Subject: Lifebuoy drone for beach rescue stations

Hello,

We equip beach rescue stations. A coastal town wants a rescue drone that takes lifebuoys to swimmers before a boat can get there. A guard flies it out on live video, speaks to the swimmers, and drops three buoys one at a time. With the stations that follow, we would take 40 a year.

The buoys are the town's stock rings: 724 mm outside, 436 mm bore, 90 mm thick and 2.5 kg each with their line. Allow 3.2 kg each, wet, on whatever holds them. A drop must not push the aircraft off balance, and a buoy must come free even when the aircraft leans in the wind. The camera has to see the water straight below with all three on board. Guards load the buoys by hand, with the rotors cut off.

We need 13 minutes of hover with the full load. One dead motor must not bring the aircraft down.

The launch pad allows 2.5 m across, ready to fly. The locker is 1.3 m square and 1.6 m high, and one guard must pack the aircraft down for it, and set it up again, without tools. Two people carry it to the pad, so please stay under 26 kg without buoys.

It lands on sand and stones, with local slopes of up to 15 degrees. A hard landing, at 1 m/s with some drift, puts 1,000 N upward and 140 N sideways on one foot. It lives in salt air, rain and spray, and we ask for IP43.

We are aiming for a works cost of 16,000 euros each, with no more than 20,000 euros of tooling in the first year. How and where you have it made is up to you.

Regards

---

**What three buoys and a dead motor ask for**

Three buoys weigh 7.5 kg. I plan on 24.2 kg for the aircraft with its packs, so it takes off at 31.7 kg, or 311 N. Each corner then lifts 78 N in hover, and none may drop out with one motor dead. That calls for two motors at each corner, each good for about 75 N; the neighbouring corners take over the rest.

Eight rotors side by side would also do. But eight 762 mm propellers that just clear each other stand on a circle of 996 mm radius and span 2.75 m, and the pad allows 2.5 m. So I stack them in coaxial pairs on four arms, with the motors 710 mm from the axis. The span is 2 × (710 + 381) = 2,182 mm. The lower rotors lose some efficiency in the upper ones' wash.

Full thrust is 8 × 75 = 600 N, 1.9 times the weight. A propeller then asks 2.8 N·m, which is the motor's peak, and the controllers limit the current there. In hover it asks about 2.8 × 39 / 75 = 1.5 N·m, against 2 N·m rated. The motors drive their propellers directly, on two sealed bearings each.

**Buoys in a stack, held from inside**

Three buoys side by side would put each centre 418 mm off the axis. Dropping one would leave 2.5 × 9.81 × 0.418 = 10 N·m to trim out. Stacked on the axis, they leave no such moment.

Holding them from outside would need a cage between buoys and legs. I hold them by the bore. Each tier has four support arms, whose tips reach 242 mm from the axis, 24 mm under the buoy's inner edge. A buoy can lie any way round and either way up.

Twelve separate latches would need twelve actuators. Instead one servo per tier turns a cross link with 40 mm cranks, and all four arms draw in together. With a 3.2 kg buoy each tip carries 7.9 N. At a friction coefficient of 0.3, tip, guide and pivot resist with about 6 N per arm, so the servo needs 4 × 6 × 0.04 = 1 N·m. It is rated at 1.2 and stalls at 3. When locked, crank and arm lie in line, so a push on the tips can't turn the servo.

The tips draw in to 208 mm. Four uprights stand out to 212.5 mm and act as rails, so a leaning buoy slides past the tips. The buoy's bore clears the rails by 5.5 mm. A sensor confirms each lock, and the payload board releases the lowest buoy first.

**Arms that fold upward**

Arms that come off would mean remaking six leads per arm at each launch. Each leg stands under its arm, so the arms can't fold down. They fold up by 115 degrees, about a 6 mm pin on top of the arm.

Thrust tries to fold them too: 150 N × 362 mm = 54 N·m. A 7 mm lock pin under the arm, 66.5 mm from the hinge pin, takes 54,300 / 66.5 = 820 N, or 22 MPa in shear. A ramp pushes it back as the arm comes down, and its spring drives it home. The knob stands out until it is locked.

The arm is a 34 × 50 mm eight-sided aluminium tube with a 1.5 mm wall. It sees about 26 MPa where it leaves its root block. The speed controllers sit inside it, behind vents, with drains below. Mesh covers both from inside. The leads cross the fold in a braided sleeve, with slack between the centre plates.

**Frame and shells for forty a year**

Carbon laminate would be lighter, but it needs lay-up tools and hand work. The 26 kg limit leaves room for aluminium, and the cost aim settles it. Two laser-cut 2 mm plates, 60 mm apart, hold the milled root blocks. Round tubes are sawn from stock, the arm's section needs an extrusion die, and hinge halves are milled.

Injection moulds for the covers would use up the tooling money. The dome base and hood are vacuum formed in ASA, which asks for 3 degrees of draft. The belt, pods and cap are sintered nylon. Four rolled sheet panels close the drum round the packs.

**Legs outside the buoys**

The legs lean 12 degrees and stand outside the stack. A side force that pushes the foot outward is the worst landing: (1,000 × sin 12° + 140 × cos 12°) × 345 mm = 119 N·m at the leg's cross bolt. The 20 mm tube has a 3.5 mm wall and a net section modulus of about 440 mm³ there. That would be 270 MPa, over the 240 MPa least yield of 6061-T6, so the tube is of 7075-T6, which yields above 400 MPa. The socket's mouth, 9 mm below the bolt, takes part of the moment first. I estimate some 230 MPa, which needs a test.

The leg bracket is milled from 7075 in one piece with its flange. Beside the flange its web is solid, 84 × 8 mm, as a window there would leave no margin for the 140 N across its plane. That force bends the web with 140 N × 259 mm = 36 N·m, or 40 MPa, and twists it at some 36 MPa in shear. Further out, round the pierced emblem, I estimate some 300 MPa. Each foot turns on two crossed pivots, 20 degrees each way.

**Power, signals and camera**

Two 22.2 V, 24 Ah packs in series give 44.4 V. Hover takes 3,850 / 44.4 = 87 A; in parallel it would be 173 A, with heavier leads. A power board gives each controller a fused socket. The arming and stop buttons cut only the rotors, so the release still works for loading.

The flight controller sits on soft mounts of about 20 Hz, about half the rotors' rate in hover. The compass stands on a 125 mm mast, away from the battery leads. The camera is a bought gimbal unit, hung outside the buoys on two stays. A horn speaker hangs in the cage.

**Building and servicing**

The lower plate takes posts and arm roots, then the power board, upper plate, floor and drum. Legs, camera and release tiers follow, then avionics, belt and dome base. The outer arms are built on the bench, pinned on and plugged in. Packs, hood and propellers come last. The packs lift out by their handles when the hood is off. Three thumb screws hold the hood, so changing packs takes no tool.

**Check against the brief**

- **Span:** met, 2,182 mm.
- **Locker:** size met. The folded aircraft is 1,126 mm across its feet and under 1.4 m high. Folding needs no tools, but the propellers must first be turned clear of one another. Whether one guard can draw each knob, against 18 N, while lifting the arm is to be tried. The avionics stay live until the packs are unplugged, so the hood over them has thumb screws. Nothing latches a folded arm; its weight holds it, and it could fall on a guard in carrying. A 2 m hook-and-loop strap, kept in the locker, therefore goes round all four folded arm tubes, just below their tip collars, before anyone lifts the aircraft. It stays on in a moving vehicle. The strap isn't in the model yet, and must join the parts list before release.
- **Mass:** 24.2 kg is an estimate: some 23 kg with 20 Ah packs, 1 kg for the larger ones and 0.2 kg for the solid webs of the leg brackets. That is under 26; to be weighed.
- **Hover:** to be tested. 1,066 Wh × 0.8 / 3,850 W gives 13.3 minutes, with no reserve; 20 Ah packs, 1 kg lighter, would give 11.6. Another 0.5 kg on the aircraft would use up the margin. The 3,850 W is an estimate, so one arm's power must be measured before the packs are ordered.
- **Dead motor:** to be tested. The remaining motor has 75 N for 78 N, so it can't carry its corner alone. The flight controller is set to shift lift to the neighbouring arms: 53 N here and opposite, within continuous torque, leaves them (311 − 106) / 2 = 103 N each, of 150 N.
- **Buoys:** size, 3.2 kg load and balance met by calculation. At its guide slot a support arm bears 7.9 N × 47 mm = 370 N·mm, or some 20 MPa of the 240 at yield. Release at a lean is to be tested. The 94 mm tier pitch takes nothing much thicker than 90 mm.
- **Loading with the rotors off:** met by calculation; to be tried. The legs leave some 700 mm at most for a 724 mm buoy, and the lowest servo some 80 mm of height for its 90 mm. From the side a buoy would go in only with the aircraft tipped on two feet, and it could fall on a guard's hands. So the buoys are stacked on the pad, 3 × 90 = 270 mm high. With the arms folded and strapped, and the supports drawn in, two guards at nose and tail lift the aircraft by its legs, feet some 300 mm up, and set it down over the stack. The cage is 2 × 212.5 = 425 mm across its rails and enters the 436 mm bores, whose rounded edges guide it. The feet stand 515 − 48 = 467 mm from the axis, outside the buoys' 362 mm. With all four feet down, the guards push the buoys up to their tiers, the top one first.
- **View below:** met. The camera's axis is some 100 mm outside the buoys' rims. **Video and voice:** to be tested.
- **Slopes:** met, 20 degrees each way for the 15 asked. **Sand and stones:** to be tested. The lowest servo hangs only some 80 mm above the ground, so we must ask the town how large the stones are.
- **Hard landing:** to be tested, above all at the leg tube's cross bolt and round the bracket's emblem, with the full 140 N across the bracket's plane.
- **IP43:** missed as drawn, and to be tested once mended. The arms' 2.5 mm vents alone would admit a 1 mm wire, so mesh with 0.8 mm openings covers vents and drains, and sealant must close the gaps between the motor leads at the arm tips. The 2 mm bend reliefs beside the floor's four tabs let the same wire in from below, and must be sealed too. The model has neither seal so far. The controllers inside are potted. Cooling and draining must be tested that way, and the body too.
- **Salt:** to be tested. Metal is mostly anodised, powder-coated or stainless. The boards must be varnished before they are fitted, a step still to be added to the build.
- **Cost and tooling:** not costed. Quotes for the parts and their assembly, the extrusion die and the forming moulds must be set against the 16,000 and 20,000 euros before release. Stock tube, cut sheet, printed nylon and formed shells serve both aims.

**To do next**

1. Measure one arm's power, then order the packs.
2. Add the strap, the seals and the varnishing, and get the quotes.
3. Hold the model's release until that is done and the tests above are passed.

design.py (build123d, millimetres) builds the pieces and their assembly, and ends with product, the parts list, where each made piece names the folder of its shop programs. Its other words: bodies: what moves as one, the first standing still; joins: how the copies of a body hold; joints: a tree, each at 0 in the pose drawn; stops: copies that meet at the end of a range; loops: pins that close a linkage; springs: their two ends; cables: drawn only; order: each copy with the way it comes from, and how far; show: about six seconds of the product at work; yearly: how many are made in a year; spec: the ratings, loads, sizes and flows of such a product; drives: what moves each axis; tools: tool points with their payload; balances: it walks, flies, swims or balances. Part 1 of 4:

FILE: design.py
"""Rescue drone: four folding arms with coaxial rotors, and a dropper for three lifebuoys."""
import math
from collections import defaultdict
from functools import cache

from build123d import *


# ---------------------------------------------------------------- main sizes
ARM_Z, MOTOR_X, HINGE_X = 622, 710, 348
QUARTERS = (0, 90, 180, 270)  # right, far, left, near
TAIL, NOSE = 315, 135
CLEARANCE = {3: 3.4, 4: 4.5, 5: 5.5}
PITCH = {3: 0.5, 4: 0.7, 5: 0.8, 8: 1}
LEAD_IN = 0.3
BOLT_HOLE = 4.2  # close fit for an M4 bolt that carries shear
CLINCH_HOLES = {3: 4.2, 4: 5.4}

# Arm tube, and the blocks that hold it
TUBE_W, TUBE_H, TUBE_BEVEL, TUBE_R, TUBE_WALL, TUBE_PLAY = 34, 50, 9, 4, 1.5, 0.2  # the sockets take the extrusion's +-0.3, and epoxy fills the gap
BLOCK_W, BLOCK_H, BLOCK_SCREW_Y = 46, 60, 18
ROOT_X, ROOT_L, ROOT_RING, HEAD_ROOM, ROOT_DOWEL_L, ROOT_SEAL_T = 205, 60, 12, (9, 2.6), 45, 4
ROOT_SCREW_X = (ROOT_RING / 2, ROOT_L - ROOT_RING / 2)
COLLAR_X, COLLAR_L = 608, 8
TIP_X, TIP_L, TIP_SOCKET = 626, 22, 16
TIP_SCREW_X = (COLLAR_X + COLLAR_L / 2, TIP_X + 9)
VENT_X, VENT_PITCH, VENT_COUNT, VENT_W, VENT_RUN, VENT_GAP = 426, 13.9, 12, 2.5, 8.5, 2
ESC_X, ESC_SIZE, ESC_SCREW_X = (437, 552), (65, 14, 30), (-22, 22)
DRAIN_X, DRAIN_D = (379, 601), 6  # under both ends of the outer arm, for the rain and spray that the vents let in
MESH_T, VENT_MESH, VENT_MESH_X, DRAIN_MESH = 0.4, (176, 26), 510, 10  # inside the tube, over vents and drains

CRUSH_D, CRUSH_BORE, CRUSH_L = 7, 4.3, TUBE_W - 2 * TUBE_WALL - 0.3  # inside the arm's tip, on each cross bolt
PLUG_WALL, PLUG_LIP, PLUG_BOSS = 2, 1, 9.4  # the plug that carries them
LOOM_D, LOOM_Z, LOOM_X = 15, 12.5, 195  # braided sleeve round an arm's six leads, and its inner end
LOOM_LEADS = (((2.3, -2.3), 4.4), ((2.3, 2.3), 4.4), ((5.4, 0), 2.5))  # first and second power pair and the signal leads, from its middle
GRIP_T, GRIP_SQUEEZE = 8, 0.6

# Folding hinge
SLEEVE_L, SLEEVE_WALL, SLEEVE_WEB, DOWEL_X, DOWEL_D, DOWEL_L, DOWEL_HOLE = 25, 2, 4, 15, 4, 36, 4.1
SLEEVE_Y, SLEEVE_Z = TUBE_W / 2 + SLEEVE_WALL, TUBE_H / 2 + SLEEVE_WALL
PIN_D, BUSH_D, KNUCKLE_R, PIN_RISE, KNUCKLE_L, SHOULDER_X = 6, 8, 6, 6.5, 15, 7.6
PIN_Z = SLEEVE_Z + PIN_RISE
EAR_Y, FORK_Y, SIDE_PLAY = 5, 11, 0.2
WINDOW_INSET, WINDOW_BEVEL = 3, 1  # cable window, with a broken edge in each mating face
FOLD = 115  # the folded arm's weight lies 18 degrees past the pin, and keeps it up on a slope
CORD_D, CORD_GROOVE, CORD_LINE = 1.5, (2, 1.15), -0.1  # O-ring in the face of the inner half, squeezed 23 %
LOCK_D, LOCK_R, LOCK_Z, LOCK_TRAVEL = 7, 5.5, -33, 6.5
LOCK_NOSE, LOCK_GUIDE, LOCK_WALL, LOCK_RAMP, LOCK_STEM_HOLE, KNOB_D, KNOB_L = 6, 7, 2, 12, 4.2, 10, 9
STRIKE_X, STRIKE_ANGLE, STRIKE_H = (4.5, 15), 30, 4  # ramp on the inner eye: it pushes the lock pin back as the arm comes down, and the knob stands out until the pin is home
SPRING_D, SPRING_WIRE, SPRING_COILS, SPRING_FREE = 6.6, 0.7, 7, 20.5  # 8 N locked, 18 N drawn
SPRING_L = SLEEVE_Y + EAR_Y - LOCK_WALL - LOCK_GUIDE

# Arm tip
PRONG_L, PRONG_W, PRONG_H, PRONG_Z = 24, 16, 7, 8.5
KEY_L, KEY_H = 3, 2 * PRONG_Z - PRONG_H - 0.04  # a key on the tip block stands between the prongs, and sets the rotors' roll
SPIDER_T, SPIDER_Y, SPIDER_Z, SPIDER_LAND = 18, 24, 35, 8
MOUNT_SCREW_X, MOUNT_SCREW_Z = (PRONG_L + 4, PRONG_L + SPIDER_T - 4), 30
MOUNT_T, MOUNT_Z, MOUNT_ENDS, MOUNT_LEAD_X = 2.5, 48, (-39, 24), -28
MOUNT_Y = SPIDER_Y + 0.15 + MOUNT_T
FIT_D, FIT_L, FIT_DEPTH = 4, 5, 3.2  # shoulder screws in reamed holes of mount and spider set each rotor's axis
LEAD_Z, LEAD_SLOT, LEAD_BUSH_T = 17.5, (17, 7.5), 1.5
MOTOR_D, MOTOR_PCD, PROP_SEAT, PROP_PCD, SPIGOT_D = 100, 36, 47, 23, 10
BEARING_Z = (3, 21)
PROP_R, PROP_HUB, PROP_CAP_D, PROP_CAP_T = 381, 8, 34, 2.5
# Radius, leading edge, trailing edge, blade angle, thickness
BLADE = [(26, 16, -16, 0, 6), (42, 19, -19, 5, 7.5), (62, 21, -27, 16, 7.5), (88, 25, -39, 20, 7), (122, 27, -44, 18.5, 6.5), (170, 26, -41, 13.5, 5.5),
         (230, 23, -34, 10, 4.5), (290, 19, -26, 8, 3.5), (345, 15, -18, 6.5, 2.5), (372, 11, -14, 6, 2), (PROP_R, 5, -11, 6, 1.5)]
BLADE_POSE = {"upper": (80, 136, 45, 142), "lower": (95, 127, 26, 113)}

PLATE_T = 2
LOWER_Z, UPPER_Z = ARM_Z - BLOCK_H / 2 - PLATE_T, ARM_Z + BLOCK_H / 2
DECK_Z = UPPER_Z + PLATE_T
LOWER_R, UPPER_R, HUB_R, RIM_R, BEAM_W = 250, 240, 92, 224, 58
SPACER_X, SPACER_D = 115, 8
FLOOR_Z, FLOOR_T = 414.5, 1.5
POST_Z = FLOOR_Z + FLOOR_T
POST_H, POST_W, POST_T, POST_SCREW_Y, POST_END_Y = LOWER_Z - POST_Z, 30, 15, 9.5, 8
POST_SLOTS, POST_SLOT = (452, 556), (36, 10)  # the post is solid at the top of the leg's bracket, where a landing bends it most
DRUM_X, DRUM_FLAT, PANEL_T, PANEL_Z, PANEL_SEAM = 250, 17, 1, (408, 589.5), 0.5
POST_X = DRUM_X - POST_T / 2
PANEL_ROWS, FLANGE_ROWS = (570, 551.5, 533, 514.5), (486, 472, 458, 444)
DRUM_DIAGONAL = DRUM_FLAT * math.sqrt(2) + DRUM_X - DRUM_FLAT
TAB_W, TAB_H, TAB_SCREW_Z, TAB_X = 20, 23.5, 428, 256.8
GROMMET_D, HARNESS_AT, CAMERA_LEAD_AT, THIN_LEAD, SKIRT_NOTCH = (22, 14), (165, -52), (42, -208), 3, (3, 6)

# Battery packs
PACK_SIZE, PACK_R, PACK_ANGLES = (70, 100, 200), 130, (45, 225)
TRAY_T, TRAY_H, TRAY_Y, TRAY_SCREW_Y, PAD_T, STRAP_W, STRAP_T = 1.5, 40, 53.9, 28, 5, 25, 1.5
CUSHION, CUSHION_Z = (60, 25, 3), 25  # on each cheek of a tray; the pack squeezes it to 2.4
PACK_Z = POST_Z + TRAY_T + PAD_T
PLUG_Y, STRAP_X, HANDLE_Y, HANDLE_H = 31, PACK_SIZE[0] / 2 + 9, (-40, 17), 29
PLUG_POLE, LINK_BEND = 6, (-40, 0)  # a plug's plus pole lies toward the handle; the series link bends round the power board's minus lead

BELT_R, BELT_Z, BELT_WALL, LEDGE_R, LEDGE_Z = 244, (580, 657), 2.5, 262, 595.5
CHEEK_X, CHEEK_Y, DOME_SCREW, LIP_X = 270, (17.5, 38), (250, 29), DRUM_X + PANEL_T + 0.4
LIGHT_ANGLE, LIGHT_Z, LIGHT_SIZE, LIGHT_SEAT, LIGHT_SCREW_Y, LAMP_PITCH = 17, 624, (58, 19), 233, 34, 16
LIGHT_FLANGE, LIGHT_BOARD = 1.5, (76, 22)
SHELL_T, SHELL_GAP, SHELL_DRAFT, SEAL_T = 2, 2, 3, 3
CROWN, CROWN_R = (110, 685), 118
HOOD_Z, BROW_Z, HOOD_TOP, HOOD_HOLE_R = 669, 752, CROWN[1] + CROWN_R, 85
BROW = ((80, HOOD_Z), (62, 704), (19, 739), (-35, BROW_Z))
BASE_R, BASE_TOP, BASE_FLANGE_R, BASE_TAB = CROWN_R - SHELL_T - SHELL_GAP, 775, 241, (267, 72)
HOOD_SCREWS, HOOD_SCREW_RISE = (NOSE - 90, NOSE, NOSE + 90), 41
CAP_PROFILE = ((126, 802.4), (121, 809), (105, 818), (80, 826.5), (42, 833.5), (10, 835.9), (0, 836))
CAP_SCREW_R, CAP_RIB_R, CAP_SEAL_T, CAP_RIB_Z = 94, 104, 5, 3.25
POD_Z, POD_H, POD_FACE, POD_FLOOR, POD_R, POD_GAP, HOOD_GAP = 681, 34, 227, 214, 6, 0.5, 1
POD_TOP = POD_Z + POD_H / 2
PODS = ((-45, 70), (0, 58), (45, 70))  # angle from the tail, width
BUTTON_Y, BUTTON_HOLE, LAMP_Y, LAMP_HOLE, SOCKET_SCREW_Y = -10, 22, 17, 8, 12.5

FOOT_X, FOOT_D, FOOT_T, FOOT_HOLE_D, FOOT_HOLE_R = 515, 96, 3, 19, 34
ROLL_Z, PITCH_Z, FOOT_SWING, LEAN = 16, 32, 20, 12
LUG_T, LUG_BASE, LUG_R, WAVE_GAP = 4.5, 24, 6, 0.6
KNUCKLE_X, KNUCKLE_Y, TONGUE_X, TONGUE_Y, TONGUE_END = 9, 9.5, 7, 4.5, 5.5
LEG_D, LEG_WALL, LEG_ENDS = 20, 3.5, (22, 416)  # a landing bends the tube at the hole of its cross bolt, which sets the wall
END_S, END_SCREW = (18, 28, 38), (17, 33)
SOCKET_S, SOCKET_D, SOCKET_COLLAR_D, SOCKET_BOLT_S = (336, 359, 422), 24, 26, 345
CLAMP_H, CLAMP_R, CLAMP_SCREW_X, SLIT = 12, 15.5, (-21.5, 20), 3.2
CLAMP_S = (SOCKET_S[1], SOCKET_S[2] - CLAMP_H - 1)
FLANGE_T, FLANGE_FILLET = 6, 1.5  # in one piece with the bracket
FLANGE_LAND, FLANGE_REBATE, NOTCH_PLAY = 13, 1.15, 0.3  # the flange bears on the post, and the drum panels lie under its edges
BRACKET_X, BRACKET_T, BRACKET_Z = DRUM_X + FLANGE_T, 8, (422, 506)  # the web is solid beside the flange, where a side force bends and twists it most
LANDING = (1000, 140)  # newtons on one foot: upward at 1 m/s of sink, and sideways with drift

# Gimbal camera, outside the rings, on a stay from the near and the left leg
GIMBAL_TURN, GIMBAL_X, GIMBAL_Z, GIMBAL_R, GIMBAL_SCREW_Y = 225, 464, 326, 52, 22
GIMBAL_BASE, HEAD_R, HEAD_Y, TRUNNION_D = (26, 58, 8), 48, 25.5, 12
SADDLE_X, SADDLE_Y, SADDLE_Z, SADDLE_T, SADDLE_WINDOW = (404, 476), 60, 392, 4, (432, 32, 62)
STAY_D, STAY_WALL, STAY_TURN, STAY_ENDS, STAY_SEAT = 8, 1.5, 108, (22, 286), 50
STAY_SCREWS, STAY_PAD = (STAY_ENDS[1] - 30, STAY_ENDS[1] - 16), (42, 16, 9)

# Lifebuoys, and the dropper inside them
RING_R, RING_H, RING_SIDE, RING_Z = (218, 362), 90, 57, (170, 264, 358)
NOTCH_W, NOTCH_R, RIB_H, RIB_R, RING_SEAM = 84, 326, 28, 360, 1
LINE_D, LINE_SAG, LINE_R, KNOT_L = 10, ((62, 62, 62, 90), (60,) * 4, (58,) * 4), (350, 364, 364), 66
CRANK, GUIDE_R, TIP_R, TIP_BEVEL, RELEASE, FALL = 40, 195, 242, 1, 75, 400  # the tips reach under any ring with a bore of 427 to 445, and draw in to 208, behind the uprights
SUPPORT_W, SUPPORT_T, JOURNAL_D, JOURNAL_H, SPOOL_D, SPOOL_BORE = 14, 4, 7, 4.6, 12, 4.1
CROSS_T, BUSH_FLANGE, FRAME_T, FRAME_R, SPOKE_W = 3, 1, 2.5, (195, 206), 14
HORN_RISE, HORN_PCD, HORN_HOLE, SERVO_SIZE, SERVO_OFFSET, SERVO_TAB_T = 16, 14, 6.2, (40, 20), 10, 2.5  # standard-size servo
SERVO_WINDOW = [size + 0.6 for size in SERVO_SIZE]
SERVO_HOLES = [(SERVO_OFFSET + x, y) for x in (-24, 24) for y in (-5, 5)]
SEAT_DROP = round(RING_H / 2 * math.sqrt(1 - ((RING_R[0] + RING_SIDE - TIP_R + TIP_BEVEL) / RING_SIDE) ** 2), 1)  # a ring lies on the tips with its inner shoulder, and centres itself
PEDESTAL = HORN_RISE + CROSS_T + BUSH_FLANGE - FRAME_T
TIER_DROP = SEAT_DROP + SUPPORT_T + PEDESTAL + FRAME_T
STOP_AT, PAD_Y, PAD_SCREW = (70, -11.5), 80, 9
SENSOR_X, SENSOR_D, SENSOR_L, SENSOR_TOP = 105, 8, 32, FRAME_T + PEDESTAL - 1.2
RAIL_R = 212.5  # the uprights are the rails on which a ring slides down, so that it clears the tips when the aircraft leans
UPRIGHT_ANGLE, UPRIGHT_D, UPRIGHT_WALL, PILLAR_D, ROD_L = -9, 10, 2, 10, 326
UPRIGHT_R = RAIL_R - UPRIGHT_D / 2
UPPER_UPRIGHT_L = FLOOR_Z - (RING_Z[2] - TIER_DROP + FRAME_T)
UPRIGHT_L = RING_Z[1] - RING_Z[0] - FRAME_T

# Avionics
VOLTS, MOTOR_AMPERES, THRUST, TOP_RPM = 44.4, 25, 75, 3300  # at that speed a propeller asks the motor's 2.8 N m; the controllers limit the current there
BOARD_T, STANDOFF_L = 1.6, 8
POWER_BOARD, POWER_BEVEL, POWER_SCREW, BUS_HOLE, LEAD_HOLE = 124, 14, 46, 5.4, 3.2
POWER_PLUS, POWER_MINUS, POWER_LIVE = (16, -20), (-16, -20), (25, 24)
ARM_SOCKET_X, ARM_SOCKET_Y, ARM_PLUG_Z, ARM_POLE = 56.5, 11, 4, 3.6  # an XT60 socket for each speed controller, facing its arm
POWER_OUTLETS = {"module 2": (-24, 26), "module 1": (-7, 26), "payload": (10, 26)}
PAYLOAD_BOARD, PAYLOAD_SCREW, PAYLOAD_R = (84, 130), (37, 60), 128
PAYLOAD_HOLES = [(a * PAYLOAD_SCREW[0], b * PAYLOAD_SCREW[1]) for a in (-1, 1) for b in (-1, 0, 1)]
PAYLOAD_PLUGS = {"supply": (0, -58), "lamp 1": (-20, -58), "lamp 2": (20, -58),
                 **{name: (-24 + 12 * k, 58) for k, name in enumerate(("servo 1", "servo 2", "servo 3", "speaker"))},
                 **{name: (-24 + 12 * k, 49) for k, name in enumerate(("sensor 1", "sensor 2", "sensor 3", "camera"))},
                 **{f"light {k + 1}": (36, y) for k, y in enumerate((-24, -12, 12, 24))},
                 **{name: (-36, y) for name, y in (("pilot", 13), ("video", 30))}}
SWITCH_R, SWITCH_SCREW_Y = 128, 42
DAMPER_XY, DAMPER_H, MAST_R, MAST_L, DRIVER_HOLE = 30, 10, 78, 125, 7
RADIO_R, RADIO_Y, RADIO_SCREW_X, SIGNAL_SLOT_X = 135, 27, 33, 68
MODULE_X, MODULE_SCREW_X, MODULE_ANGLES = 160, 26, (NOSE - 45, NOSE + 45)

UP = (Align.CENTER, Align.CENTER, Align.MIN)
DOWN = (Align.CENTER, Align.CENTER, Align.MAX)
ONWARD = (Align.MIN, Align.CENTER, Align.CENTER)
X, Y, Z = Vector(1, 0, 0), Vector(0, 1, 0), Vector(0, 0, 1)
SIDES = (-1, 1)


# ---------------------------------------------------------------- shared features
def polar(r, angle):
    return r * math.cos(math.radians(angle)), r * math.sin(math.radians(angle))


def turned(point, angle):
    v = Vector(point).rotate(Axis.Z, angle)
    return v.X, v.Y


def fourfold(points):
    return [turned(p, a) for a in QUARTERS for p in points]


def bolt_circle(pcd):
    return [polar(pcd / 2, 45 + a) for a in QUARTERS]


def facing(at, way):
    """A place whose z axis points along way."""
    return Plane(origin=at, z_dir=way).location


def plain(at, along, d, depth, **more):
    return {"at": tuple(at), "along": tuple(along), "d": d, "depth": depth, **more}


def tapped(at, along, m, depth):
    return plain(at, along, m - PITCH[m], round(depth + 2.5 * PITCH[m] + 0.3 * m, 1), tap=m, pitch=PITCH[m], tap_depth=depth)


def drill(holes):
    """Cuts plain, reamed, tapped and countersunk holes into the piece that is being built."""
    for hole in holes:
        d = hole.get("ream", hole["d"])
        with Locations(facing(hole["at"], hole["along"])):
            Cylinder(d / 2, hole["depth"] - 0.3 * hole["d"], align=UP, mode=Mode.SUBTRACT)
            if "tap" in hole:
                Cylinder(hole["tap"] / 2, hole["tap_depth"], align=UP, mode=Mode.SUBTRACT)
            if "countersink" in hole:
                Cone(hole["countersink"] / 2, 0, hole["countersink"] / 2, align=UP, mode=Mode.SUBTRACT)


def lead_in(*faces):
    """Chamfers the mouths of the bores that open in these faces."""
    chamfer([edge for face in faces for wire in face.inner_wires() for edge in wire.edges()], LEAD_IN)


def rounds(points, d, mode=Mode.SUBTRACT):
    with Locations(*points):
        Circle(d / 2, mode=mode)


def corners(sketch, *points):
    return [sketch.vertices().sort_by_distance((*p, 0))[0] for p in points]


def octagon_points(grow):
    w, h, c = TUBE_W / 2 + grow, TUBE_H / 2 + grow, TUBE_BEVEL + grow * (2 - math.sqrt(2))
    return [(w, h - c), (w - c, h), (c - w, h), (-w, h - c), (-w, c - h), (c - w, -h), (w - c, -h), (w, c - h)]


def octagon(grow, radius=None):
    """The arm's section, grown all round."""
    with BuildSketch() as section:
        Polygon(*octagon_points(grow), align=None)
        fillet(section.vertices(), radius or TUBE_R + grow)
    return section.sketch


def tangent(point, centre, r, side):
    """Where a line from point touches a circle."""
    dx, dy = point[0] - centre[0], point[1] - centre[1]
    x, y = polar(r, math.degrees(math.atan2(dy, dx) + side * math.acos(r / math.hypot(dx, dy))))
    return centre[0] + x, centre[1] + y


def lug(centre, r, *feet):
    """A round eye on a base whose flanks run from the first and the last foot."""
    with BuildSketch() as eye:
        Polygon(tangent(feet[0], centre, r, -1), *feet, tangent(feet[-1], centre, r, 1), centre, align=None)
        rounds([centre], 2 * r, Mode.ADD)
    return eye.sketch


def angle_section(long, high, t):
    """A bent angle with its outer corner at the origin, legs along -x and -y, inside radius t."""
    with BuildSketch() as section:
        Polygon((0, 0), (-long, 0), (-long, -t), (-t, -t), (-t, -high), (0, -high), align=None)
        fillet(corners(section, (0, 0)), 2 * t)
        fillet(corners(section, (-t, -t)), t)
    return section.sketch


def channel_section(half, high, t):
    """A bent channel with its back on y = 0, legs along -y, inside radius t."""
    with BuildSketch() as section:
        with Locations((half, 0)):
            add(angle_section(half, high, t))
        mirror(about=Plane.YZ)
    return section.sketch


def lathe(*points):
    """A half section (radius, z) to revolve about Z."""
    with BuildSketch(Plane.XZ) as half:
        Polygon(*points, align=None)
    return half.sketch


def tube(d, wall, length):
    with BuildPart() as piece:
        Cylinder(d / 2, length, align=UP)
        Cylinder(d / 2 - wall, length, align=UP, mode=Mode.SUBTRACT)
    return piece.part


# ---------------------------------------------------------------- centre frame
UPRIGHTS = fourfold([polar(UPRIGHT_R, UPRIGHT_ANGLE)])
POST_ENDS = fourfold([(POST_X, s * POST_END_Y) for s in SIDES])
ROOT_SCREWS = fourfold([(ROOT_X + x, s * BLOCK_SCREW_Y) for x in ROOT_SCREW_X for s in SIDES])
SPACERS = fourfold([(SPACER_X, 0)])
DOME_SCREWS = fourfold([(DOME_SCREW[0], s * DOME_SCREW[1]) for s in SIDES])
POWER_SCREWS = fourfold([(POWER_SCREW, POWER_SCREW)])
SWITCH_SCREWS = [turned((SWITCH_R, s * SWITCH_SCREW_Y), TAIL) for s in SIDES]
PAYLOAD_SCREWS = [turned((PAYLOAD_R + x, y), TAIL) for x, y in PAYLOAD_HOLES]
RADIO_SCREWS = [turned((RADIO_R + a * RADIO_SCREW_X, b * RADIO_Y), NOSE) for b in SIDES for a in SIDES]
MODULE_SCREWS = [polar(MODULE_X + s * MODULE_SCREW_X, a) for a in MODULE_ANGLES for s in SIDES]
DAMPERS = fourfold([(DAMPER_XY, DAMPER_XY)])
TRAY_SCREWS = [turned((PACK_R, s * TRAY_SCREW_Y), a) for a in PACK_ANGLES for s in SIDES]
HARNESS_LANES = [(0, 0)] + [polar(5, a) for a in range(0, 360, 60)]
CLINCH_HOLE, STANDOFF_D = CLINCH_HOLES[4], 4.2


def spoked_plate(r, lobe_w, decks, lands=()):
    """A rim and a hub joined by four beams in line with the arms; decks are (angle, outer radius, width), lands the places of pillars."""
    with BuildSketch() as windows:
        Circle(RIM_R)
        Circle(HUB_R, mode=Mode.SUBTRACT)
        with PolarLocations(0, 2, angular_range=180):
            Rectangle(2 * r, BEAM_W, mode=Mode.SUBTRACT)
        for angle, reach, width in decks:
            with Locations(Rot(0, 0, angle)):
                Rectangle(reach, width, align=(Align.MIN, Align.CENTER), mode=Mode.SUBTRACT)
        for spot in lands:
            rounds([spot], 46)
        fillet(windows.vertices(), 5)
    with BuildSketch() as plate:
        Circle(r)
        with PolarLocations(0, 2, angular_range=180):
            RectangleRounded(2 * (ROOT_X + ROOT_L), lobe_w, 4)
        add(windows.sketch, mode=Mode.SUBTRACT)
        rounds(ROOT_SCREWS + SPACERS, CLEARANCE[4])
    return plate.sketch


@cache
def make_lower_plate():
    decks = [(a, PACK_R + STRAP_X + 8, PACK_SIZE[1] + 22) for a in PACK_ANGLES] + [(TAIL, SWITCH_R + 14, 104)]
    with BuildPart() as plate:
        with BuildSketch():
            add(spoked_plate(LOWER_R, BLOCK_W + 6, decks, UPRIGHTS))
            with PolarLocations(PACK_R, 2, PACK_ANGLES[0]):
                RectangleRounded(PACK_SIZE[0] + 6, PACK_SIZE[1] + 3, 4, mode=Mode.SUBTRACT)
                with GridLocations(2 * STRAP_X, 0, 2, 1):
                    RectangleRounded(STRAP_T + 0.7, STRAP_W + 1.5, 0.6, mode=Mode.SUBTRACT)
            Circle(48, mode=Mode.SUBTRACT)
            rounds(POST_ENDS, CLEARANCE[4])
            rounds(UPRIGHTS, CLEARANCE[5])
            rounds(POWER_SCREWS, STANDOFF_D)
            rounds(SWITCH_SCREWS, CLINCH_HOLE)
        extrude(amount=PLATE_T)
    return plate.part


@cache
def make_upper_plate():
    decks = [(TAIL, PAYLOAD_R + PAYLOAD_SCREW[0] + 8, 2 * PAYLOAD_SCREW[1] + 16), (NOSE, RADIO_R + RADIO_SCREW_X + 8, 2 * RADIO_Y + 30)]
    with BuildPart() as plate:
        with BuildSketch():
            add(spoked_plate(UPPER_R, 2 * DOME_SCREW[1] + 12, decks))
            with Locations(Rot(0, 0, TAIL) * Pos(PAYLOAD_R, 0)):
                RectangleRounded(56, 96, 10, mode=Mode.SUBTRACT)
            with PolarLocations(SIGNAL_SLOT_X, 4):
                RectangleRounded(16, 28, 6, mode=Mode.SUBTRACT)
            Circle(25, mode=Mode.SUBTRACT)
            rounds(DOME_SCREWS, CLINCH_HOLE)
            rounds(PAYLOAD_SCREWS, STANDOFF_D)
            rounds(DAMPERS + RADIO_SCREWS + MODULE_SCREWS, CLINCH_HOLES[3])
            rounds(POWER_SCREWS, DRIVER_HOLE)
            rounds([polar(MAST_R, NOSE)], CLEARANCE[4])
        extrude(amount=PLATE_T)
    return plate.part


def floor_sketch():
    """The floor's flat part, notched for the four tabs; the half millimetre round it, behind the drum's skirt, is the drain."""
    with BuildSketch() as floor:
        RectangleRounded(2 * DRUM_X - 1, 2 * DRUM_X - 1, DRUM_X - DRUM_FLAT - 0.5)
        with PolarLocations(TAB_X, 4, 45):
            Rectangle(4 * FLOOR_T, TAB_W + 4, mode=Mode.SUBTRACT)
            with Locations(*[(-2 * FLOOR_T, s * (TAB_W / 2 + 1)) for s in SIDES]):
                SlotOverall(5, 2, mode=Mode.SUBTRACT)
        rounds(POST_ENDS, CLEARANCE[4])
        rounds(UPRIGHTS, CLEARANCE[5])
        rounds(TRAY_SCREWS, CLINCH_HOLE)
        rounds([HARNESS_AT], GROMMET_D[0])
        rounds([CAMERA_LEAD_AT], GROMMET_D[1])
    return floor.sketch


@cache
def make_floor():
    with BuildPart() as tab:
        with BuildSketch(Plane(origin=(TAB_X, 0, 0), x_dir=X, z_dir=Y)):
            add(angle_section(3 * FLOOR_T, TAB_H, FLOOR_T))
        extrude(amount=TAB_W / 2, both=True)
        drill([plain((TAB_X, 0, TAB_SCREW_Z - FLOOR_Z), -X, CLINCH_HOLE, 4)])
    with BuildPart() as floor:
        extrude(floor_sketch(), FLOOR_T)
        with PolarLocations(0, 4, 45):
            add(tab.part)
    return floor.part


POST_FACE_HOLES = [tapped((POST_T / 2, s * POST_SCREW_Y, z - POST_Z), -X, 4, POST_T + 1.5) for z in PANEL_ROWS + FLANGE_ROWS for s in SIDES]
POST_END_HOLES = [tapped((0, s * POST_END_Y, z), way, 4, 10) for z, way in ((0, Z), (POST_H, -Z)) for s in SIDES]


@cache
def make_post():
    with BuildPart() as post:
        Box(POST_T, POST_W, POST_H, align=UP)
        with BuildSketch(Plane.YZ):
            with Locations(*[(0, z - POST_Z) for z in POST_SLOTS]):
                SlotOverall(*POST_SLOT, rotation=90)
        extrude(amount=POST_T, both=True, mode=Mode.SUBTRACT)
        drill(POST_FACE_HOLES + POST_END_HOLES)
    return post.part


def pillar(d, length, m, depth):
    with BuildPart() as rod:
        Cylinder(d / 2, length, align=UP)
        chamfer(rod.edges().filter_by(GeomType.CIRCLE), LEAD_IN)
        drill([tapped((0, 0, 0), Z, m, depth), tapped((0, 0, length), -Z, m, depth)])
    return rod.part


PILLAR, SPACER, MAST = (PILLAR_D, POST_H, 5, 14), (SPACER_D, BLOCK_H, 4, 10), (SPACER_D, MAST_L, 4, 10)


@cache
def make_pillar():
    return pillar(*PILLAR)


@cache
def make_plate_spacer():
    return pillar(*SPACER)


@cache
def make_mast():
    return pillar(*MAST)


PANEL_NOTCH = (FLANGE_LAND + NOTCH_PLAY, BRACKET_Z[1] - BRACKET_Z[0] + 2 * NOTCH_PLAY)


@cache
def make_drum_panel():
    outer, centre = DRUM_X + PANEL_T, (DRUM_FLAT, DRUM_FLAT)
    with BuildPart() as panel:
        with BuildSketch():
            with BuildLine():
                for x in (DRUM_X, outer):
                    Line((x, PANEL_SEAM), (x, DRUM_FLAT))
                    CenterArc(centre, x - DRUM_FLAT, 0, 90)
                    Line((DRUM_FLAT, x), (PANEL_SEAM, x))
                Line((DRUM_X, PANEL_SEAM), (outer, PANEL_SEAM))
                Line((PANEL_SEAM, DRUM_X), (PANEL_SEAM, outer))
            make_face()
        extrude(amount=PANEL_Z[1] - PANEL_Z[0])
        with Locations(*[(*polar(DRUM_X, a), sum(BRACKET_Z) / 2 - PANEL_Z[0]) for a in QUARTERS[:2]]):
            Box(2 * PANEL_NOTCH[0], 2 * PANEL_NOTCH[0], PANEL_NOTCH[1], mode=Mode.SUBTRACT)
        with Locations(*[polar(DRUM_X, a) for a in QUARTERS[:2]]):  # below the floor: a way out for the camera's lead
            Box(2 * SKIRT_NOTCH[0], 2 * SKIRT_NOTCH[0], SKIRT_NOTCH[1], align=UP, mode=Mode.SUBTRACT)
        for z in PANEL_ROWS:
            drill([plain((outer, POST_SCREW_Y, z - PANEL_Z[0]), -X, CLEARANCE[4], 4), plain((POST_SCREW_Y, outer, z - PANEL_Z[0]), -Y, CLEARANCE[4], 4)])
        drill([plain((*polar(DRUM_DIAGONAL + 2, 45), TAB_SCREW_Z - PANEL_Z[0]), -X - Y, CLEARANCE[4], 5)])
    return panel.part


@cache
def make_battery_tray():
    with BuildPart() as tray:
        with BuildSketch(Plane(origin=(0, 0, 0), x_dir=Y, z_dir=-X)):
            add(channel_section(TRAY_Y, TRAY_H, TRAY_T))
        extrude(amount=PACK_SIZE[0] / 2, both=True)
        drill([plain((0, s * TRAY_SCREW_Y, 0), Z, CLEARANCE[4], 4) for s in SIDES])
    return tray.part


@cache
def make_battery_pad():
    with BuildPart() as pad:
        with BuildSketch():
            RectangleRounded(PACK_SIZE[0] - 2, PACK_SIZE[1] - 4, 4)
            rounds([(0, s * TRAY_SCREW_Y) for s in SIDES], 10)
        extrude(amount=PAD_T)
    return pad.part


# ---------------------------------------------------------------- arms
def cross_bolt(x):
    """A clearance hole in the near wall of a block and a thread in the far one."""
    return [plain((x, -BLOCK_W / 2, 0), Y, CLEARANCE[4], 9), tapped((x, BLOCK_W / 2, 0), -Y, 4, 8)]


def block_screws(x, m, depth):
    return [tapped((x, s * BLOCK_SCREW_Y, t * BLOCK_H / 2), -t * Z, m, depth) for s in SIDES for t in SIDES]


def block_outline():
    with BuildSketch() as outline:
        RectangleRounded(BLOCK_W, BLOCK_H, 2)
        with GridLocations(BLOCK_W + 7, 22, 2, 2):
            Circle(6, mode=Mode.SUBTRACT)
    return outline.sketch


ROOT_HOLES = [h for x in ROOT_SCREW_X for h in block_screws(x, 4, 7.2)] + [plain((ROOT_SCREW_X[0], s * BLOCK_W / 2, 0), -s * Y, DOWEL_HOLE, 9) for s in SIDES]
COLLAR_HOLES = cross_bolt(COLLAR_L / 2) + block_screws(COLLAR_L / 2, 3, 7)
TIP_HOLES = cross_bolt(TIP_SCREW_X[1] - TIP_X) + block_screws(TIP_SCREW_X[1] - TIP_X, 3, 7)
TIP_WALL_HOLES = [plain((TIP_L, 0, s * PRONG_Z), -X, CLEARANCE[4], 9) for s in SIDES]


@cache
def make_root_block():
    with BuildPart() as block:
        Box(ROOT_L, BLOCK_W, BLOCK_H, align=ONWARD)
        extrude(Plane.YZ * octagon(TUBE_PLAY), ROOT_L, mode=Mode.SUBTRACT)
        lead_in(*block.faces().filter_by(Axis.X))
        with BuildSketch(Plane.XZ):
            with Locations((ROOT_L / 2, 0)):
                RectangleRounded(ROOT_L - 2 * ROOT_RING, 38, 6)
        extrude(amount=BLOCK_W, both=True, mode=Mode.SUBTRACT)
        with Locations(*[(POST_X - ROOT_X, s * POST_END_Y, -BLOCK_H / 2) for s in SIDES]):  # room for the heads of the post's screws
            Cylinder(HEAD_ROOM[0] / 2, HEAD_ROOM[1], align=UP, mode=Mode.SUBTRACT)
        drill(ROOT_HOLES)
    return block.part


STUB_L = HINGE_X - SLEEVE_WEB - ROOT_X
ARM_X = HINGE_X + SLEEVE_WEB
ARM_L = TIP_X + TIP_SOCKET - PLUG_LIP - ARM_X


def through_tube(places, d):
    return [plain((x, s * TUBE_W / 2, 0), -s * Y, d, 4) for x in places for s in SIDES]


STUB_HOLES = through_tube([ROOT_SCREW_X[0], HINGE_X - DOWEL_X - ROOT_X], DOWEL_HOLE)
ARM_HOLES = through_tube([x - ARM_X for x in TIP_SCREW_X], BOLT_HOLE) + through_tube([HINGE_X + DOWEL_X - ARM_X], DOWEL_HOLE)
ARM_HOLES += [plain((x + dx - ARM_X, 0, -TUBE_H / 2), Z, CLEARANCE[3], 4) for x in ESC_X for dx in ESC_SCREW_X]
ARM_HOLES += [plain((x - ARM_X, 0, -TUBE_H / 2), Z, DRAIN_D, 5) for x in DRAIN_X]
VENT_PAIR = [((VENT_X - ARM_X + shift, s * (VENT_GAP + VENT_RUN)), (VENT_X - ARM_X + shift + VENT_RUN, s * VENT_GAP)) for s, shift in ((1, 0), (-1, VENT_PITCH / 2))]


@cache
def make_arm_stub():
    with BuildPart() as stub:
        extrude(Plane.YZ * (octagon(0) - octagon(-TUBE_WALL)), STUB_L)
        drill(STUB_HOLES)
    return stub.part


@cache
def make_arm_tube():
    with BuildPart() as arm:
        extrude(Plane.YZ * (octagon(0) - octagon(-TUBE_WALL)), ARM_L)
        with BuildSketch(Plane.XZ):
            with Locations(*[(k * VENT_PITCH, 0) for k in range(VENT_COUNT)]):
                for a, b in VENT_PAIR:
                    SlotCenterPoint(((a[0] + b[0]) / 2, (a[1] + b[1]) / 2), b, VENT_W)
        extrude(amount=TUBE_W, both=True, mode=Mode.SUBTRACT)
        drill(ARM_HOLES)
    return arm.part


@cache
def make_crush_tube():
    return tube(CRUSH_D, (CRUSH_D - CRUSH_BORE) / 2, CRUSH_L)


@cache
def make_tube_plug():
    """Holds both crush tubes in line with their bolts."""
    end, half = ARM_X + ARM_L, CRUSH_L / 2 - 0.05
    with BuildPart() as plug:
        with BuildSketch(Plane.YZ.offset(end)):
            add(octagon(half - TUBE_W / 2))
            Rectangle(2 * (half - PLUG_WALL), TUBE_H, mode=Mode.SUBTRACT)
        extrude(amount=TIP_SCREW_X[0] - PLUG_BOSS / 2 - 1 - end)
        with Locations(*[(end, s * (TUBE_W / 2 + half - PLUG_WALL) / 2, 0) for s in SIDES]):
            Box(PLUG_LIP, TUBE_W / 2 - half + PLUG_WALL, TUBE_H / 2, align=ONWARD)
        with Locations(*[facing((x, 0, 0), Y) for x in TIP_SCREW_X]):
            Cylinder(PLUG_BOSS / 2, 2 * half)
            Cylinder(CRUSH_D / 2 - 0.04, TUBE_W, mode=Mode.SUBTRACT)
    return plug.part


@cache
def make_root_seal():
    """Closes the gap between a root block and the belt's cheeks, which squeeze it to 2.5."""
    with BuildPart() as seal:
        with BuildSketch():
            Rectangle(BLOCK_W, BLOCK_H + 2 * PLATE_T)
            with Locations((0, TUBE_H / 2 + 0.5)):
                Rectangle(2 * CHEEK_Y[0], BLOCK_H, align=(Align.CENTER, Align.MAX), mode=Mode.SUBTRACT)
        extrude(amount=ROOT_SEAL_T)
    return seal.part


def cable_window():
    return octagon(-WINDOW_INSET, TUBE_R + 0.5)


def hollow_sleeve(way):
    """Socket, cable window and dowel holes of a hinge half that runs along way * X."""
    extrude(Plane.YZ.offset(way * SLEEVE_WEB) * octagon(TUBE_PLAY), way * SLEEVE_L, mode=Mode.SUBTRACT)
    extrude(Plane.YZ * cable_window(), way * SLEEVE_L, mode=Mode.SUBTRACT)
    loft([Plane.YZ * octagon(WINDOW_BEVEL - WINDOW_INSET, TUBE_R + 0.5 + WINDOW_BEVEL), Plane.YZ.offset(way * WINDOW_BEVEL) * cable_window()], ruled=True, mode=Mode.SUBTRACT)
    drill([plain((way * DOWEL_X, s * SLEEVE_Y, 0), -s * Y, DOWEL_HOLE, 5) for s in SIDES])


def lock_lug(way, y0, y1):
    """The eye under a hinge half, filled up to the sleeve's bevel."""
    feet = [(way * LOCK_RAMP, -SLEEVE_Z - 0.8), (way * LOCK_RAMP, -SLEEVE_Z), (0, -SLEEVE_Z)]  # the step lets the cutter run out
    with BuildPart() as eye:
        with BuildSketch(Plane.XZ.offset(-y1)):
            Polygon(tangent(feet[0], (0, LOCK_Z), LOCK_R, -way), *feet, (0, LOCK_Z), align=None)
            rounds([(0, LOCK_Z)], 2 * LOCK_R, Mode.ADD)
            with Locations((way * LOCK_RAMP / 2, -SLEEVE_Z + 7)):
                Rectangle(LOCK_RAMP, 14)
        extrude(amount=y1 - y0)
    return eye.part


def strike():
    """The tongue of the inner eye, with its ramp."""
    (start, end), face, top = STRIKE_X, -EAR_Y - SIDE_PLAY, LOCK_Z + LOCK_R
    tip = (end, top - STRIKE_H)
    with BuildPart() as tongue:
        with BuildSketch(Plane.XZ.offset(-face)):
            Polygon((0, top), (0, LOCK_Z), tangent(tip, (0, LOCK_Z), LOCK_R, -1), tip, (end, top), align=None)
        extrude(amount=SLEEVE_Y + face)
    with BuildPart() as wedge:
        with BuildSketch(Plane.XY.offset(top)):
            Polygon((start, face), (end, face - (end - start) * math.tan(math.radians(STRIKE_ANGLE))), (end, face), align=None)
        extrude(amount=-2 * LOCK_R)
    return tongue.part, wedge.part


FLANK = (180 - FOLD) / 2  # both halves have a flank at this slope, in a plane through the pin; the two meet when the arm is folded
KNUCKLE_TOP, FLANK_X = PIN_Z + KNUCKLE_R, KNUCKLE_R / math.tan(math.radians(FLANK))


def knuckle(way):
    """The lug on top of a hinge half, seen along the pin."""
    root, back = polar(KNUCKLE_R, FLANK), (way * KNUCKLE_L, KNUCKLE_TOP)
    with BuildSketch() as profile:
        Polygon(*[(0, SLEEVE_Z), (way * KNUCKLE_L, SLEEVE_Z), back, (way * FLANK_X, KNUCKLE_TOP), (0, PIN_Z)][::way], align=None)
        fillet(corners(profile, back), 2)
        rounds([(0, PIN_Z)], 2 * KNUCKLE_R, Mode.ADD)
        fillet(corners(profile, (way * root[0], PIN_Z + root[1])), 2.1)
    return profile.sketch


def sleeve(way):
    """A hinge half's body, filled up square under its lug."""
    with BuildPart() as body:
        extrude(Plane.YZ * octagon(SLEEVE_WALL), way * SLEEVE_L)
        with BuildSketch(Plane.YZ) as filled:
            add(octagon(SLEEVE_WALL))
            Rectangle(2 * FORK_Y, SLEEVE_Z, align=(Align.CENTER, Align.MIN))
            fillet(corners(filled, *[(s * FORK_Y, SLEEVE_Z - 2) for s in SIDES]), 3)
        extrude(amount=way * KNUCKLE_L)
    return body.part


@cache
def make_inner_hinge():
    (width, depth), (tongue, ramp) = CORD_GROOVE, strike()
    with BuildPart() as hinge:
        add(sleeve(-1))
        for y in (-FORK_Y, EAR_Y + SIDE_PLAY):
            extrude(Plane.XZ.offset(-y) * knuckle(-1), FORK_Y - EAR_Y - SIDE_PLAY, dir=Y)
        add(lock_lug(-1, -SLEEVE_Y, -EAR_Y - SIDE_PLAY))
        add(tongue)
        add(ramp, mode=Mode.SUBTRACT)
        hollow_sleeve(-1)
        lead_in(hinge.faces().sort_by(Axis.X)[0])
        extrude(Plane.YZ * (octagon(CORD_LINE + width / 2) - octagon(CORD_LINE - width / 2)), depth, dir=-X, mode=Mode.SUBTRACT)
        drill([plain((0, -FORK_Y, PIN_Z), Y, PIN_D, 26), plain((0, -SLEEVE_Y, LOCK_Z), Y, LOCK_D, 18)])
    return hinge.part


@cache
def make_outer_hinge():
    with BuildSketch() as shoulder:
        add(knuckle(1))
        with Locations((SHOULDER_X, SLEEVE_Z)):
            Rectangle(KNUCKLE_L, KNUCKLE_L, align=Align.MIN, mode=Mode.INTERSECT)
        with Locations((0, SLEEVE_Z)):
            Rectangle(KNUCKLE_L, 1, align=(Align.MIN, Align.MAX))
        fillet(corners(shoulder, (SHOULDER_X, SLEEVE_Z)), 2.1)
    with BuildPart() as hinge:
        add(sleeve(1))
        extrude(Plane.XZ * knuckle(1), EAR_Y, both=True)
        extrude(Plane.XZ * shoulder.sketch, FORK_Y, both=True)
        add(lock_lug(1, -EAR_Y, SLEEVE_Y))
        hollow_sleeve(1)
        lead_in(hinge.faces().sort_by(Axis.X)[-1])
        with Locations(facing((0, -EAR_Y, LOCK_Z), Y)):
            Cylinder(LOCK_D / 2, LOCK_GUIDE + SPRING_L, align=UP, mode=Mode.SUBTRACT)
        drill([plain((0, -EAR_Y, PIN_Z), Y, BUSH_D, 14), plain((0, SLEEVE_Y, LOCK_Z), -Y, LOCK_STEM_HOLE, 5)])
    return hinge.part


PIN_SHANK, PIN_HEAD = PIN_D - 0.05, (9, 1.5)
CLIP_D, CLIP_T, CLIP_GROOVE = 5, 0.7, 0.8  # groove for an E-clip DIN 6799, size 5
PIN_GROOVE = 2 * FORK_Y + 0.1
PIN_L = PIN_GROOVE + 2.4


@cache
def make_hinge_pin():
    r, head = PIN_SHANK / 2, PIN_HEAD[0] / 2
    with BuildPart() as pin:
        revolve(lathe((0, -PIN_HEAD[1]), (head, -PIN_HEAD[1]), (head, 0), (r, 0), (r, PIN_GROOVE),
                      (CLIP_D / 2, PIN_GROOVE), (CLIP_D / 2, PIN_GROOVE + CLIP_GROOVE), (r, PIN_GROOVE + CLIP_GROOVE), (r, PIN_L - 0.5), (r - 0.5, PIN_L), (0, PIN_L)), Axis.Z)
    return pin.part


BUSH_OUTSIDE, BUSH_BORE, BUSH_L = BUSH_D + 0.06, PIN_D + 0.05, 2 * EAR_Y - 0.2  # acetal, which makes no cell with the knuckle in salt water; pressed in, its bore closes to the pin's size


@cache
def make_hinge_bush():
    with BuildPart() as bush:
        Cylinder(BUSH_OUTSIDE / 2, BUSH_L, align=UP)
        chamfer(bush.edges().filter_by(GeomType.CIRCLE).sort_by(Axis.Z)[-1], LEAD_IN)
        Cylinder(BUSH_BORE / 2, BUSH_L, align=UP, mode=Mode.SUBTRACT)
    return bush.part


LOCK_SHANK, LOCK_BODY = LOCK_D - 0.08, LOCK_NOSE + SIDE_PLAY + LOCK_GUIDE
LOCK_STEP = LOCK_BODY + SPRING_L - LOCK_TRAVEL
LOCK_THREAD = LOCK_BODY + SPRING_L + LOCK_WALL
LOCK_L = LOCK_THREAD + 6
LOCK_COLLAR, LOCK_STEM, LOCK_RELIEF = 5, 4, (2.3, 1)
TOMMY_HOLE = [plain((LOCK_STEM / 2, 0, LOCK_THREAD - 3), -X, 1.5, LOCK_STEM + 1.5)]  # shows with the pin drawn back, and holds it while the knob is tightened on the shoulder


@cache
def make_lock_pin():
    r, collar, stem, neck, run_out = LOCK_SHANK / 2, LOCK_COLLAR / 2, LOCK_STEM / 2, LOCK_RELIEF[0] / 2, LOCK_THREAD + LOCK_RELIEF[1]
    with BuildPart() as pin:
        revolve(lathe((0, 0), (r - 0.6, 0), (r, 1), (r, LOCK_BODY), (collar, LOCK_BODY), (collar, LOCK_STEP), (stem, LOCK_STEP), (stem, LOCK_THREAD), (neck, LOCK_THREAD), (neck, run_out),
                      (1.5, run_out), (1.5, LOCK_L - 0.4), (1.1, LOCK_L), (0, LOCK_L)), Axis.Z)
        drill(TOMMY_HOLE)
    return pin.part


KNOB_PROFILE = ((3.5, 0), (3.5, 3), (KNOB_D / 2, 4.5), (KNOB_D / 2, KNOB_L - 0.5), (KNOB_D / 2 - 0.5, KNOB_L))


@cache
def make_lock_knob():
    with BuildPart() as knob:
        revolve(lathe((1.5, 0), *KNOB_PROFILE, (1.5, KNOB_L)), Axis.Z)
    return knob.part


@cache
def make_lock_spring():
    return tube(SPRING_D, SPRING_WIRE, SPRING_L)

@cache
def make_cable_grip():
    """Holds the loom in the outer arm, on its glue-lined end, and keeps spray from the vents out of the body."""
    with BuildPart() as grip:
        with BuildSketch():
            add(octagon(0.2 - TUBE_WALL))
            rounds([(0, LOOM_Z)], LOOM_D - GRIP_SQUEEZE)
        extrude(amount=GRIP_T)
    return grip.part


@cache
def make_tip_collar():
    with BuildPart() as collar:
        extrude(Plane.YZ * (block_outline() - octagon(TUBE_PLAY)), COLLAR_L)
        lead_in(*collar.faces().filter_by(Axis.X))
        drill(COLLAR_HOLES)
    return collar.part


@cache
def make_tip_block():
    with BuildPart() as block:
        extrude(Plane.YZ * block_outline(), TIP_L)
        extrude(Plane.YZ * octagon(TUBE_PLAY), TIP_SOCKET, mode=Mode.SUBTRACT)
        with BuildSketch(Plane.YZ):
            with GridLocations(0, 2 * LEAD_Z, 1, 2):
                SlotOverall(*LEAD_SLOT)
        extrude(amount=TIP_L, mode=Mode.SUBTRACT)
        lead_in(block.faces().sort_by(Axis.X)[0], block.faces().sort_by(Axis.X)[-1])
        with BuildSketch(Plane.YZ.offset(TIP_L)):
            RectangleRounded(PRONG_W, KEY_H, 1)
        extrude(amount=KEY_L)
        chamfer(block.edges().group_by(Axis.X)[-1], LEAD_IN)
        drill(TIP_HOLES + TIP_WALL_HOLES)
    return block.part


@cache
def make_tip_plate():
    with BuildPart() as plate:
        with BuildSketch():
            with Locations(((TIP_X + TIP_L - COLLAR_X - 2) / 2, 0)):
                RectangleRounded(TIP_X + TIP_L - COLLAR_X + 2, BLOCK_W, 3)
                SlotOverall(26, 14, mode=Mode.SUBTRACT)
            rounds([(x - COLLAR_X, s * BLOCK_SCREW_Y) for x in TIP_SCREW_X for s in SIDES], CLEARANCE[3])
        extrude(amount=PLATE_T)
    return plate.part


SPIDER_HOLES = [tapped((0, 0, s * PRONG_Z), X, 4, 10) for s in SIDES]
FIT_SEATS = [(x, s * SPIDER_Y, t * MOUNT_SCREW_Z) for x in MOUNT_SCREW_X for s in SIDES for t in SIDES]
SPIDER_HOLES += [tapped(p, Vector(0, -p[1], 0).normalized(), 3, SPIDER_LAND + 1) for p in FIT_SEATS]


@cache
def make_spider():
    inner, half, crotch = SPIDER_Y - SPIDER_LAND, PRONG_W / 2, PRONG_Z + PRONG_H / 2
    with BuildPart() as spider:
        with BuildSketch(Plane.YZ.offset(PRONG_L)) as cross:
            Polygon((0, 0), (half, 0), (half, 7), (SPIDER_Y, 7 + inner), (SPIDER_Y, SPIDER_Z), (inner, SPIDER_Z), (inner, crotch + inner - 1), (0, crotch), align=None)
            mirror(about=Plane.YZ)
            mirror(about=Plane.XZ)
            fillet(corners(cross, *[(s * y, t * z) for y, z in ((half, 7), (inner, crotch + inner - 1)) for s in SIDES for t in SIDES], (0, crotch), (0, -crotch)), 3.2)
        extrude(amount=SPIDER_T)
        Box(PRONG_L, PRONG_W, 2 * crotch, align=ONWARD)
        with BuildSketch(Plane.XZ):
            SlotOverall(2 * PRONG_L - 2, 2 * PRONG_Z - PRONG_H)
            with Locations(*[(PRONG_L + SPIDER_T / 2, t * 21) for t in SIDES]):
                SlotOverall(9, 5, rotation=90)
        extrude(amount=SPIDER_Y, both=True, mode=Mode.SUBTRACT)
        drill(SPIDER_HOLES)
        with Locations(*[facing(p, Y) for p in FIT_SEATS]):
            Cylinder(FIT_D / 2, 2 * FIT_DEPTH, mode=Mode.SUBTRACT)
    return spider.part


SPIDER_X = TIP_X + TIP_L
MOUNT_HIGH, MOUNT_LOW = MOUNT_Z - MOUNT_SCREW_Z + 5, 12
CHEEK_HOLES = [plain((SPIDER_X + x - MOTOR_X, s * MOUNT_Y, MOUNT_SCREW_Z - MOUNT_Z), -s * Y, FIT_D - 0.2, MOUNT_T + 4, ream=FIT_D) for x in MOUNT_SCREW_X for s in SIDES]  # after bending
CHEEK_EDGE = ((MOUNT_ENDS[0], -MOUNT_HIGH), (MOUNT_ENDS[0] + 20, -MOUNT_HIGH), (MOUNT_ENDS[1] - 18, -MOUNT_LOW), (MOUNT_ENDS[1], -MOUNT_LOW))


def mount_windows():
    with BuildSketch() as windows:
        rounds(bolt_circle(MOTOR_PCD), CLEARANCE[4], Mode.ADD)
        Circle(10)
        with Locations((MOUNT_LEAD_X, 0)):
            RectangleRounded(12, 20, 4)
    return windows.sketch


@cache
def make_motor_mount():
    with BuildPart() as mount:
        extrude(Plane.YZ.offset(MOUNT_ENDS[0]) * channel_section(MOUNT_Y, MOUNT_HIGH, MOUNT_T), MOUNT_ENDS[1] - MOUNT_ENDS[0], dir=X)
        with BuildSketch(Plane.XZ):
            Polygon(*CHEEK_EDGE[1:], (MOUNT_ENDS[1], -MOUNT_HIGH), align=None)
        extrude(amount=MOUNT_Y, both=True, mode=Mode.SUBTRACT)
        extrude(mount_windows(), -MOUNT_T, mode=Mode.SUBTRACT)
        drill(CHEEK_HOLES)
    return mount.part


@cache
def make_propeller_cap():
    with BuildPart() as cap:
        with BuildSketch():
            Circle(PROP_CAP_D / 2)
            rounds(bolt_circle(PROP_PCD), CLEARANCE[3])
            Circle(3, mode=Mode.SUBTRACT)
        extrude(amount=PROP_CAP_T)
    return cap.part


# ---------------------------------------------------------------- legs
LEG = Pos(FOOT_X, 0, PITCH_Z) * Rot(0, -LEAN, 0)


def on_leg(x, s):
    """Radius and height of a point given across and along the leg."""
    p = (LEG * Pos(x, 0, s)).position
    return p.X, p.Z


BRACKET_PINS = [on_leg(CLAMP_SCREW_X[0], s + CLAMP_H / 2) for s in CLAMP_S]
FLANGE_HOLES = [plain((DRUM_X, z, BRACKET_T / 2 + s * POST_SCREW_Y), X, CLEARANCE[4], FLANGE_T + 1.5) for z in FLANGE_ROWS for s in SIDES]
EMBLEM, EMBLEM_R, DISH, DISH_R, DISH_DEPTH = (327, 456), 21, (389, 403), 20, 3


@cache
def make_leg_bracket():
    low, high = BRACKET_Z
    with BuildSketch() as leaf:
        Circle(EMBLEM_R)
        Polygon((1.5, 0), *[(1.5 + x, y) for x, y in (polar(60, -60), polar(60, 60))], align=None, mode=Mode.INTERSECT)
    with BuildSketch() as windows:
        Polygon((354, 436), (397, 436), (354, 462), align=None)
        with Locations(EMBLEM):
            with PolarLocations(0, 3, 20):
                add(leaf.sketch)
        fillet(windows.vertices(), 3.2)
    with BuildPart() as bracket:
        with BuildSketch() as outline:
            Polygon((BRACKET_X, low), (342, low), (363, 388), (373, 360), on_leg(-CLAMP_R - 0.2, CLAMP_S[0] - 2), on_leg(-CLAMP_R - 0.2, SOCKET_S[2] + 2), (289, high), (BRACKET_X, high), align=None)
            fillet(corners(outline, (342, low)), 14)
            fillet(corners(outline, (363, 388)), 40)
            fillet(corners(outline, (373, 360), (289, high)), 4)
            add(windows.sketch, mode=Mode.SUBTRACT)
            rounds(BRACKET_PINS, BOLT_HOLE)
        extrude(amount=BRACKET_T)
        for z in (0, BRACKET_T - DISH_DEPTH):
            with BuildSketch(Plane.XY.offset(z)):
                with Locations(DISH):
                    Circle(DISH_R)
                    Circle(5, mode=Mode.SUBTRACT)
            extrude(amount=DISH_DEPTH, mode=Mode.SUBTRACT)
        with BuildSketch(Plane(origin=(DRUM_X, high, BRACKET_T / 2), x_dir=X, z_dir=-Y)) as flange:
            web, edge = BRACKET_T / 2, POST_W / 2
            Polygon((0, 0), (FLANGE_T + 4, 0), (FLANGE_T + 4, web), (FLANGE_T, web), (FLANGE_T, edge), (FLANGE_REBATE, edge), (FLANGE_REBATE, FLANGE_LAND), (0, FLANGE_LAND), align=None)
            fillet(corners(flange, (FLANGE_T, web)), FLANGE_FILLET)
            mirror(about=Plane.XZ)
        extrude(amount=high - low)
        drill(FLANGE_HOLES)
    return bracket.part


CLAMP_EARS = (10, 8)


def pinch_holes(x, z, half, m):
    """Clearance in the near ear of a clamp, a thread in the far one."""
    return [plain((x, -half, z), Y, CLEARANCE[m], half + 0.5), tapped((x, half, z), -Y, m, half)]


CLAMP_HOLES = [h for x, half in zip(CLAMP_SCREW_X, CLAMP_EARS) for h in pinch_holes(x, CLAMP_H / 2, half, 4)]


@cache
def make_leg_clamp():
    with BuildPart() as clamp:
        with BuildSketch() as outline:
            Circle(CLAMP_R)
            for x, half in zip(CLAMP_SCREW_X, CLAMP_EARS):
                with Locations((math.copysign(abs(x) + 5.5, x) / 2, 0)):
                    Rectangle(abs(x) + 5.5, 2 * half)
            fillet([v for v in outline.vertices() if abs(Vector(v).length - CLAMP_R) < 0.01], 3.2)
            Circle(SOCKET_D / 2, mode=Mode.SUBTRACT)
            Rectangle(30, SLIT, align=(Align.MIN, Align.CENTER), mode=Mode.SUBTRACT)
            with Locations((-CLAMP_R + 1.5 - 10, 0)):
                RectangleRounded(20, BRACKET_T + 0.1, 1.6, mode=Mode.SUBTRACT)
        extrude(amount=CLAMP_H)
        drill(CLAMP_HOLES)
    return clamp.part


SOCKET_L, SOCKET_STEP, SOCKET_BORE = SOCKET_S[2] - SOCKET_S[0], SOCKET_S[1] - SOCKET_S[0], LEG_D + 0.1
SOCKET_DEPTH, SOCKET_SHANK = LEG_ENDS[1] - SOCKET_S[0], SOCKET_D - 0.04
SOCKET_HOLES = [plain((SOCKET_COLLAR_D / 2, 0, SOCKET_BOLT_S - SOCKET_S[0]), -X, BOLT_HOLE, SOCKET_COLLAR_D + 3)]
LEG_HOLES = [plain((LEG_D / 2, 0, SOCKET_BOLT_S - LEG_ENDS[0]), -X, BOLT_HOLE, LEG_D + 3)]


@cache
def make_leg_socket():
    r, collar, bore = SOCKET_SHANK / 2, SOCKET_COLLAR_D / 2, SOCKET_BORE / 2
    with BuildPart() as socket:
        revolve(lathe((bore, LEAD_IN), (bore + LEAD_IN, 0), (collar, 0), (collar, SOCKET_STEP), (r, SOCKET_STEP), (r, SOCKET_L - 0.8), (r - 0.8, SOCKET_L), (0, SOCKET_L), (0, SOCKET_DEPTH),
                      (bore, SOCKET_DEPTH)), Axis.Z)
        drill(SOCKET_HOLES)
    return socket.part


@cache
def make_leg_tube():
    with BuildPart() as leg:
        add(tube(LEG_D, LEG_WALL, LEG_ENDS[1] - LEG_ENDS[0]))
        drill(LEG_HOLES)
    return leg.part


END_EAR, END_R, END_BORE, END_SLIT, PIVOT_HOLE = 6.5, 13, LEG_D + 0.05, 14, 4.1
END_HOLES = [h for s in SIDES for h in pinch_holes(s * END_SCREW[0], END_SCREW[1], END_EAR, 3)]


@cache
def make_leg_end():
    cup, ears, top = END_S
    heel, toe = (turned((s * TONGUE_X, -TONGUE_END), -LEAN) for s in SIDES)
    with BuildPart() as end:
        with BuildSketch(Plane.XY.offset(ears)) as collar:
            Circle(END_R)
            Rectangle(2 * END_SCREW[0] + 9, 2 * END_EAR)
            fillet([v for v in collar.vertices() if abs(Vector(v).length - END_R) < 0.01], 4.2)
        extrude(amount=top - ears)
        with Locations((0, 0, cup)):
            Cylinder(END_R, ears - cup, align=UP)
        with BuildSketch(Plane.XZ):  # the tongue's end lies level, and is the stop of the foot
            Polygon(heel, toe, (-heel[0], -3), (-heel[0], cup), (heel[0], cup), align=None)
            Circle(PIVOT_HOLE / 2, mode=Mode.SUBTRACT)
        extrude(amount=TONGUE_Y, both=True)
        with Locations((0, 0, top)):
            Cylinder(END_BORE / 2, top - LEG_ENDS[0], align=DOWN, mode=Mode.SUBTRACT)
            lead_in(end.faces().sort_by(Axis.Z)[-1])
            Box(50, SLIT, END_SLIT, align=DOWN, mode=Mode.SUBTRACT)
        drill(END_HOLES)
    return end.part


def stop_gap(half, end):
    """How far from a pivot a flat must lie to meet a square heel after FOOT_SWING."""
    return half * math.sin(math.radians(FOOT_SWING)) + end * math.cos(math.radians(FOOT_SWING))


KNUCKLE_HEEL = (ROLL_Z - FOOT_T - KNUCKLE_Y * math.sin(math.radians(FOOT_SWING))) / math.cos(math.radians(FOOT_SWING))
KNUCKLE_RISE = PITCH_Z - ROLL_Z
KNUCKLE_FLOOR = KNUCKLE_RISE - stop_gap(TONGUE_X, TONGUE_END)
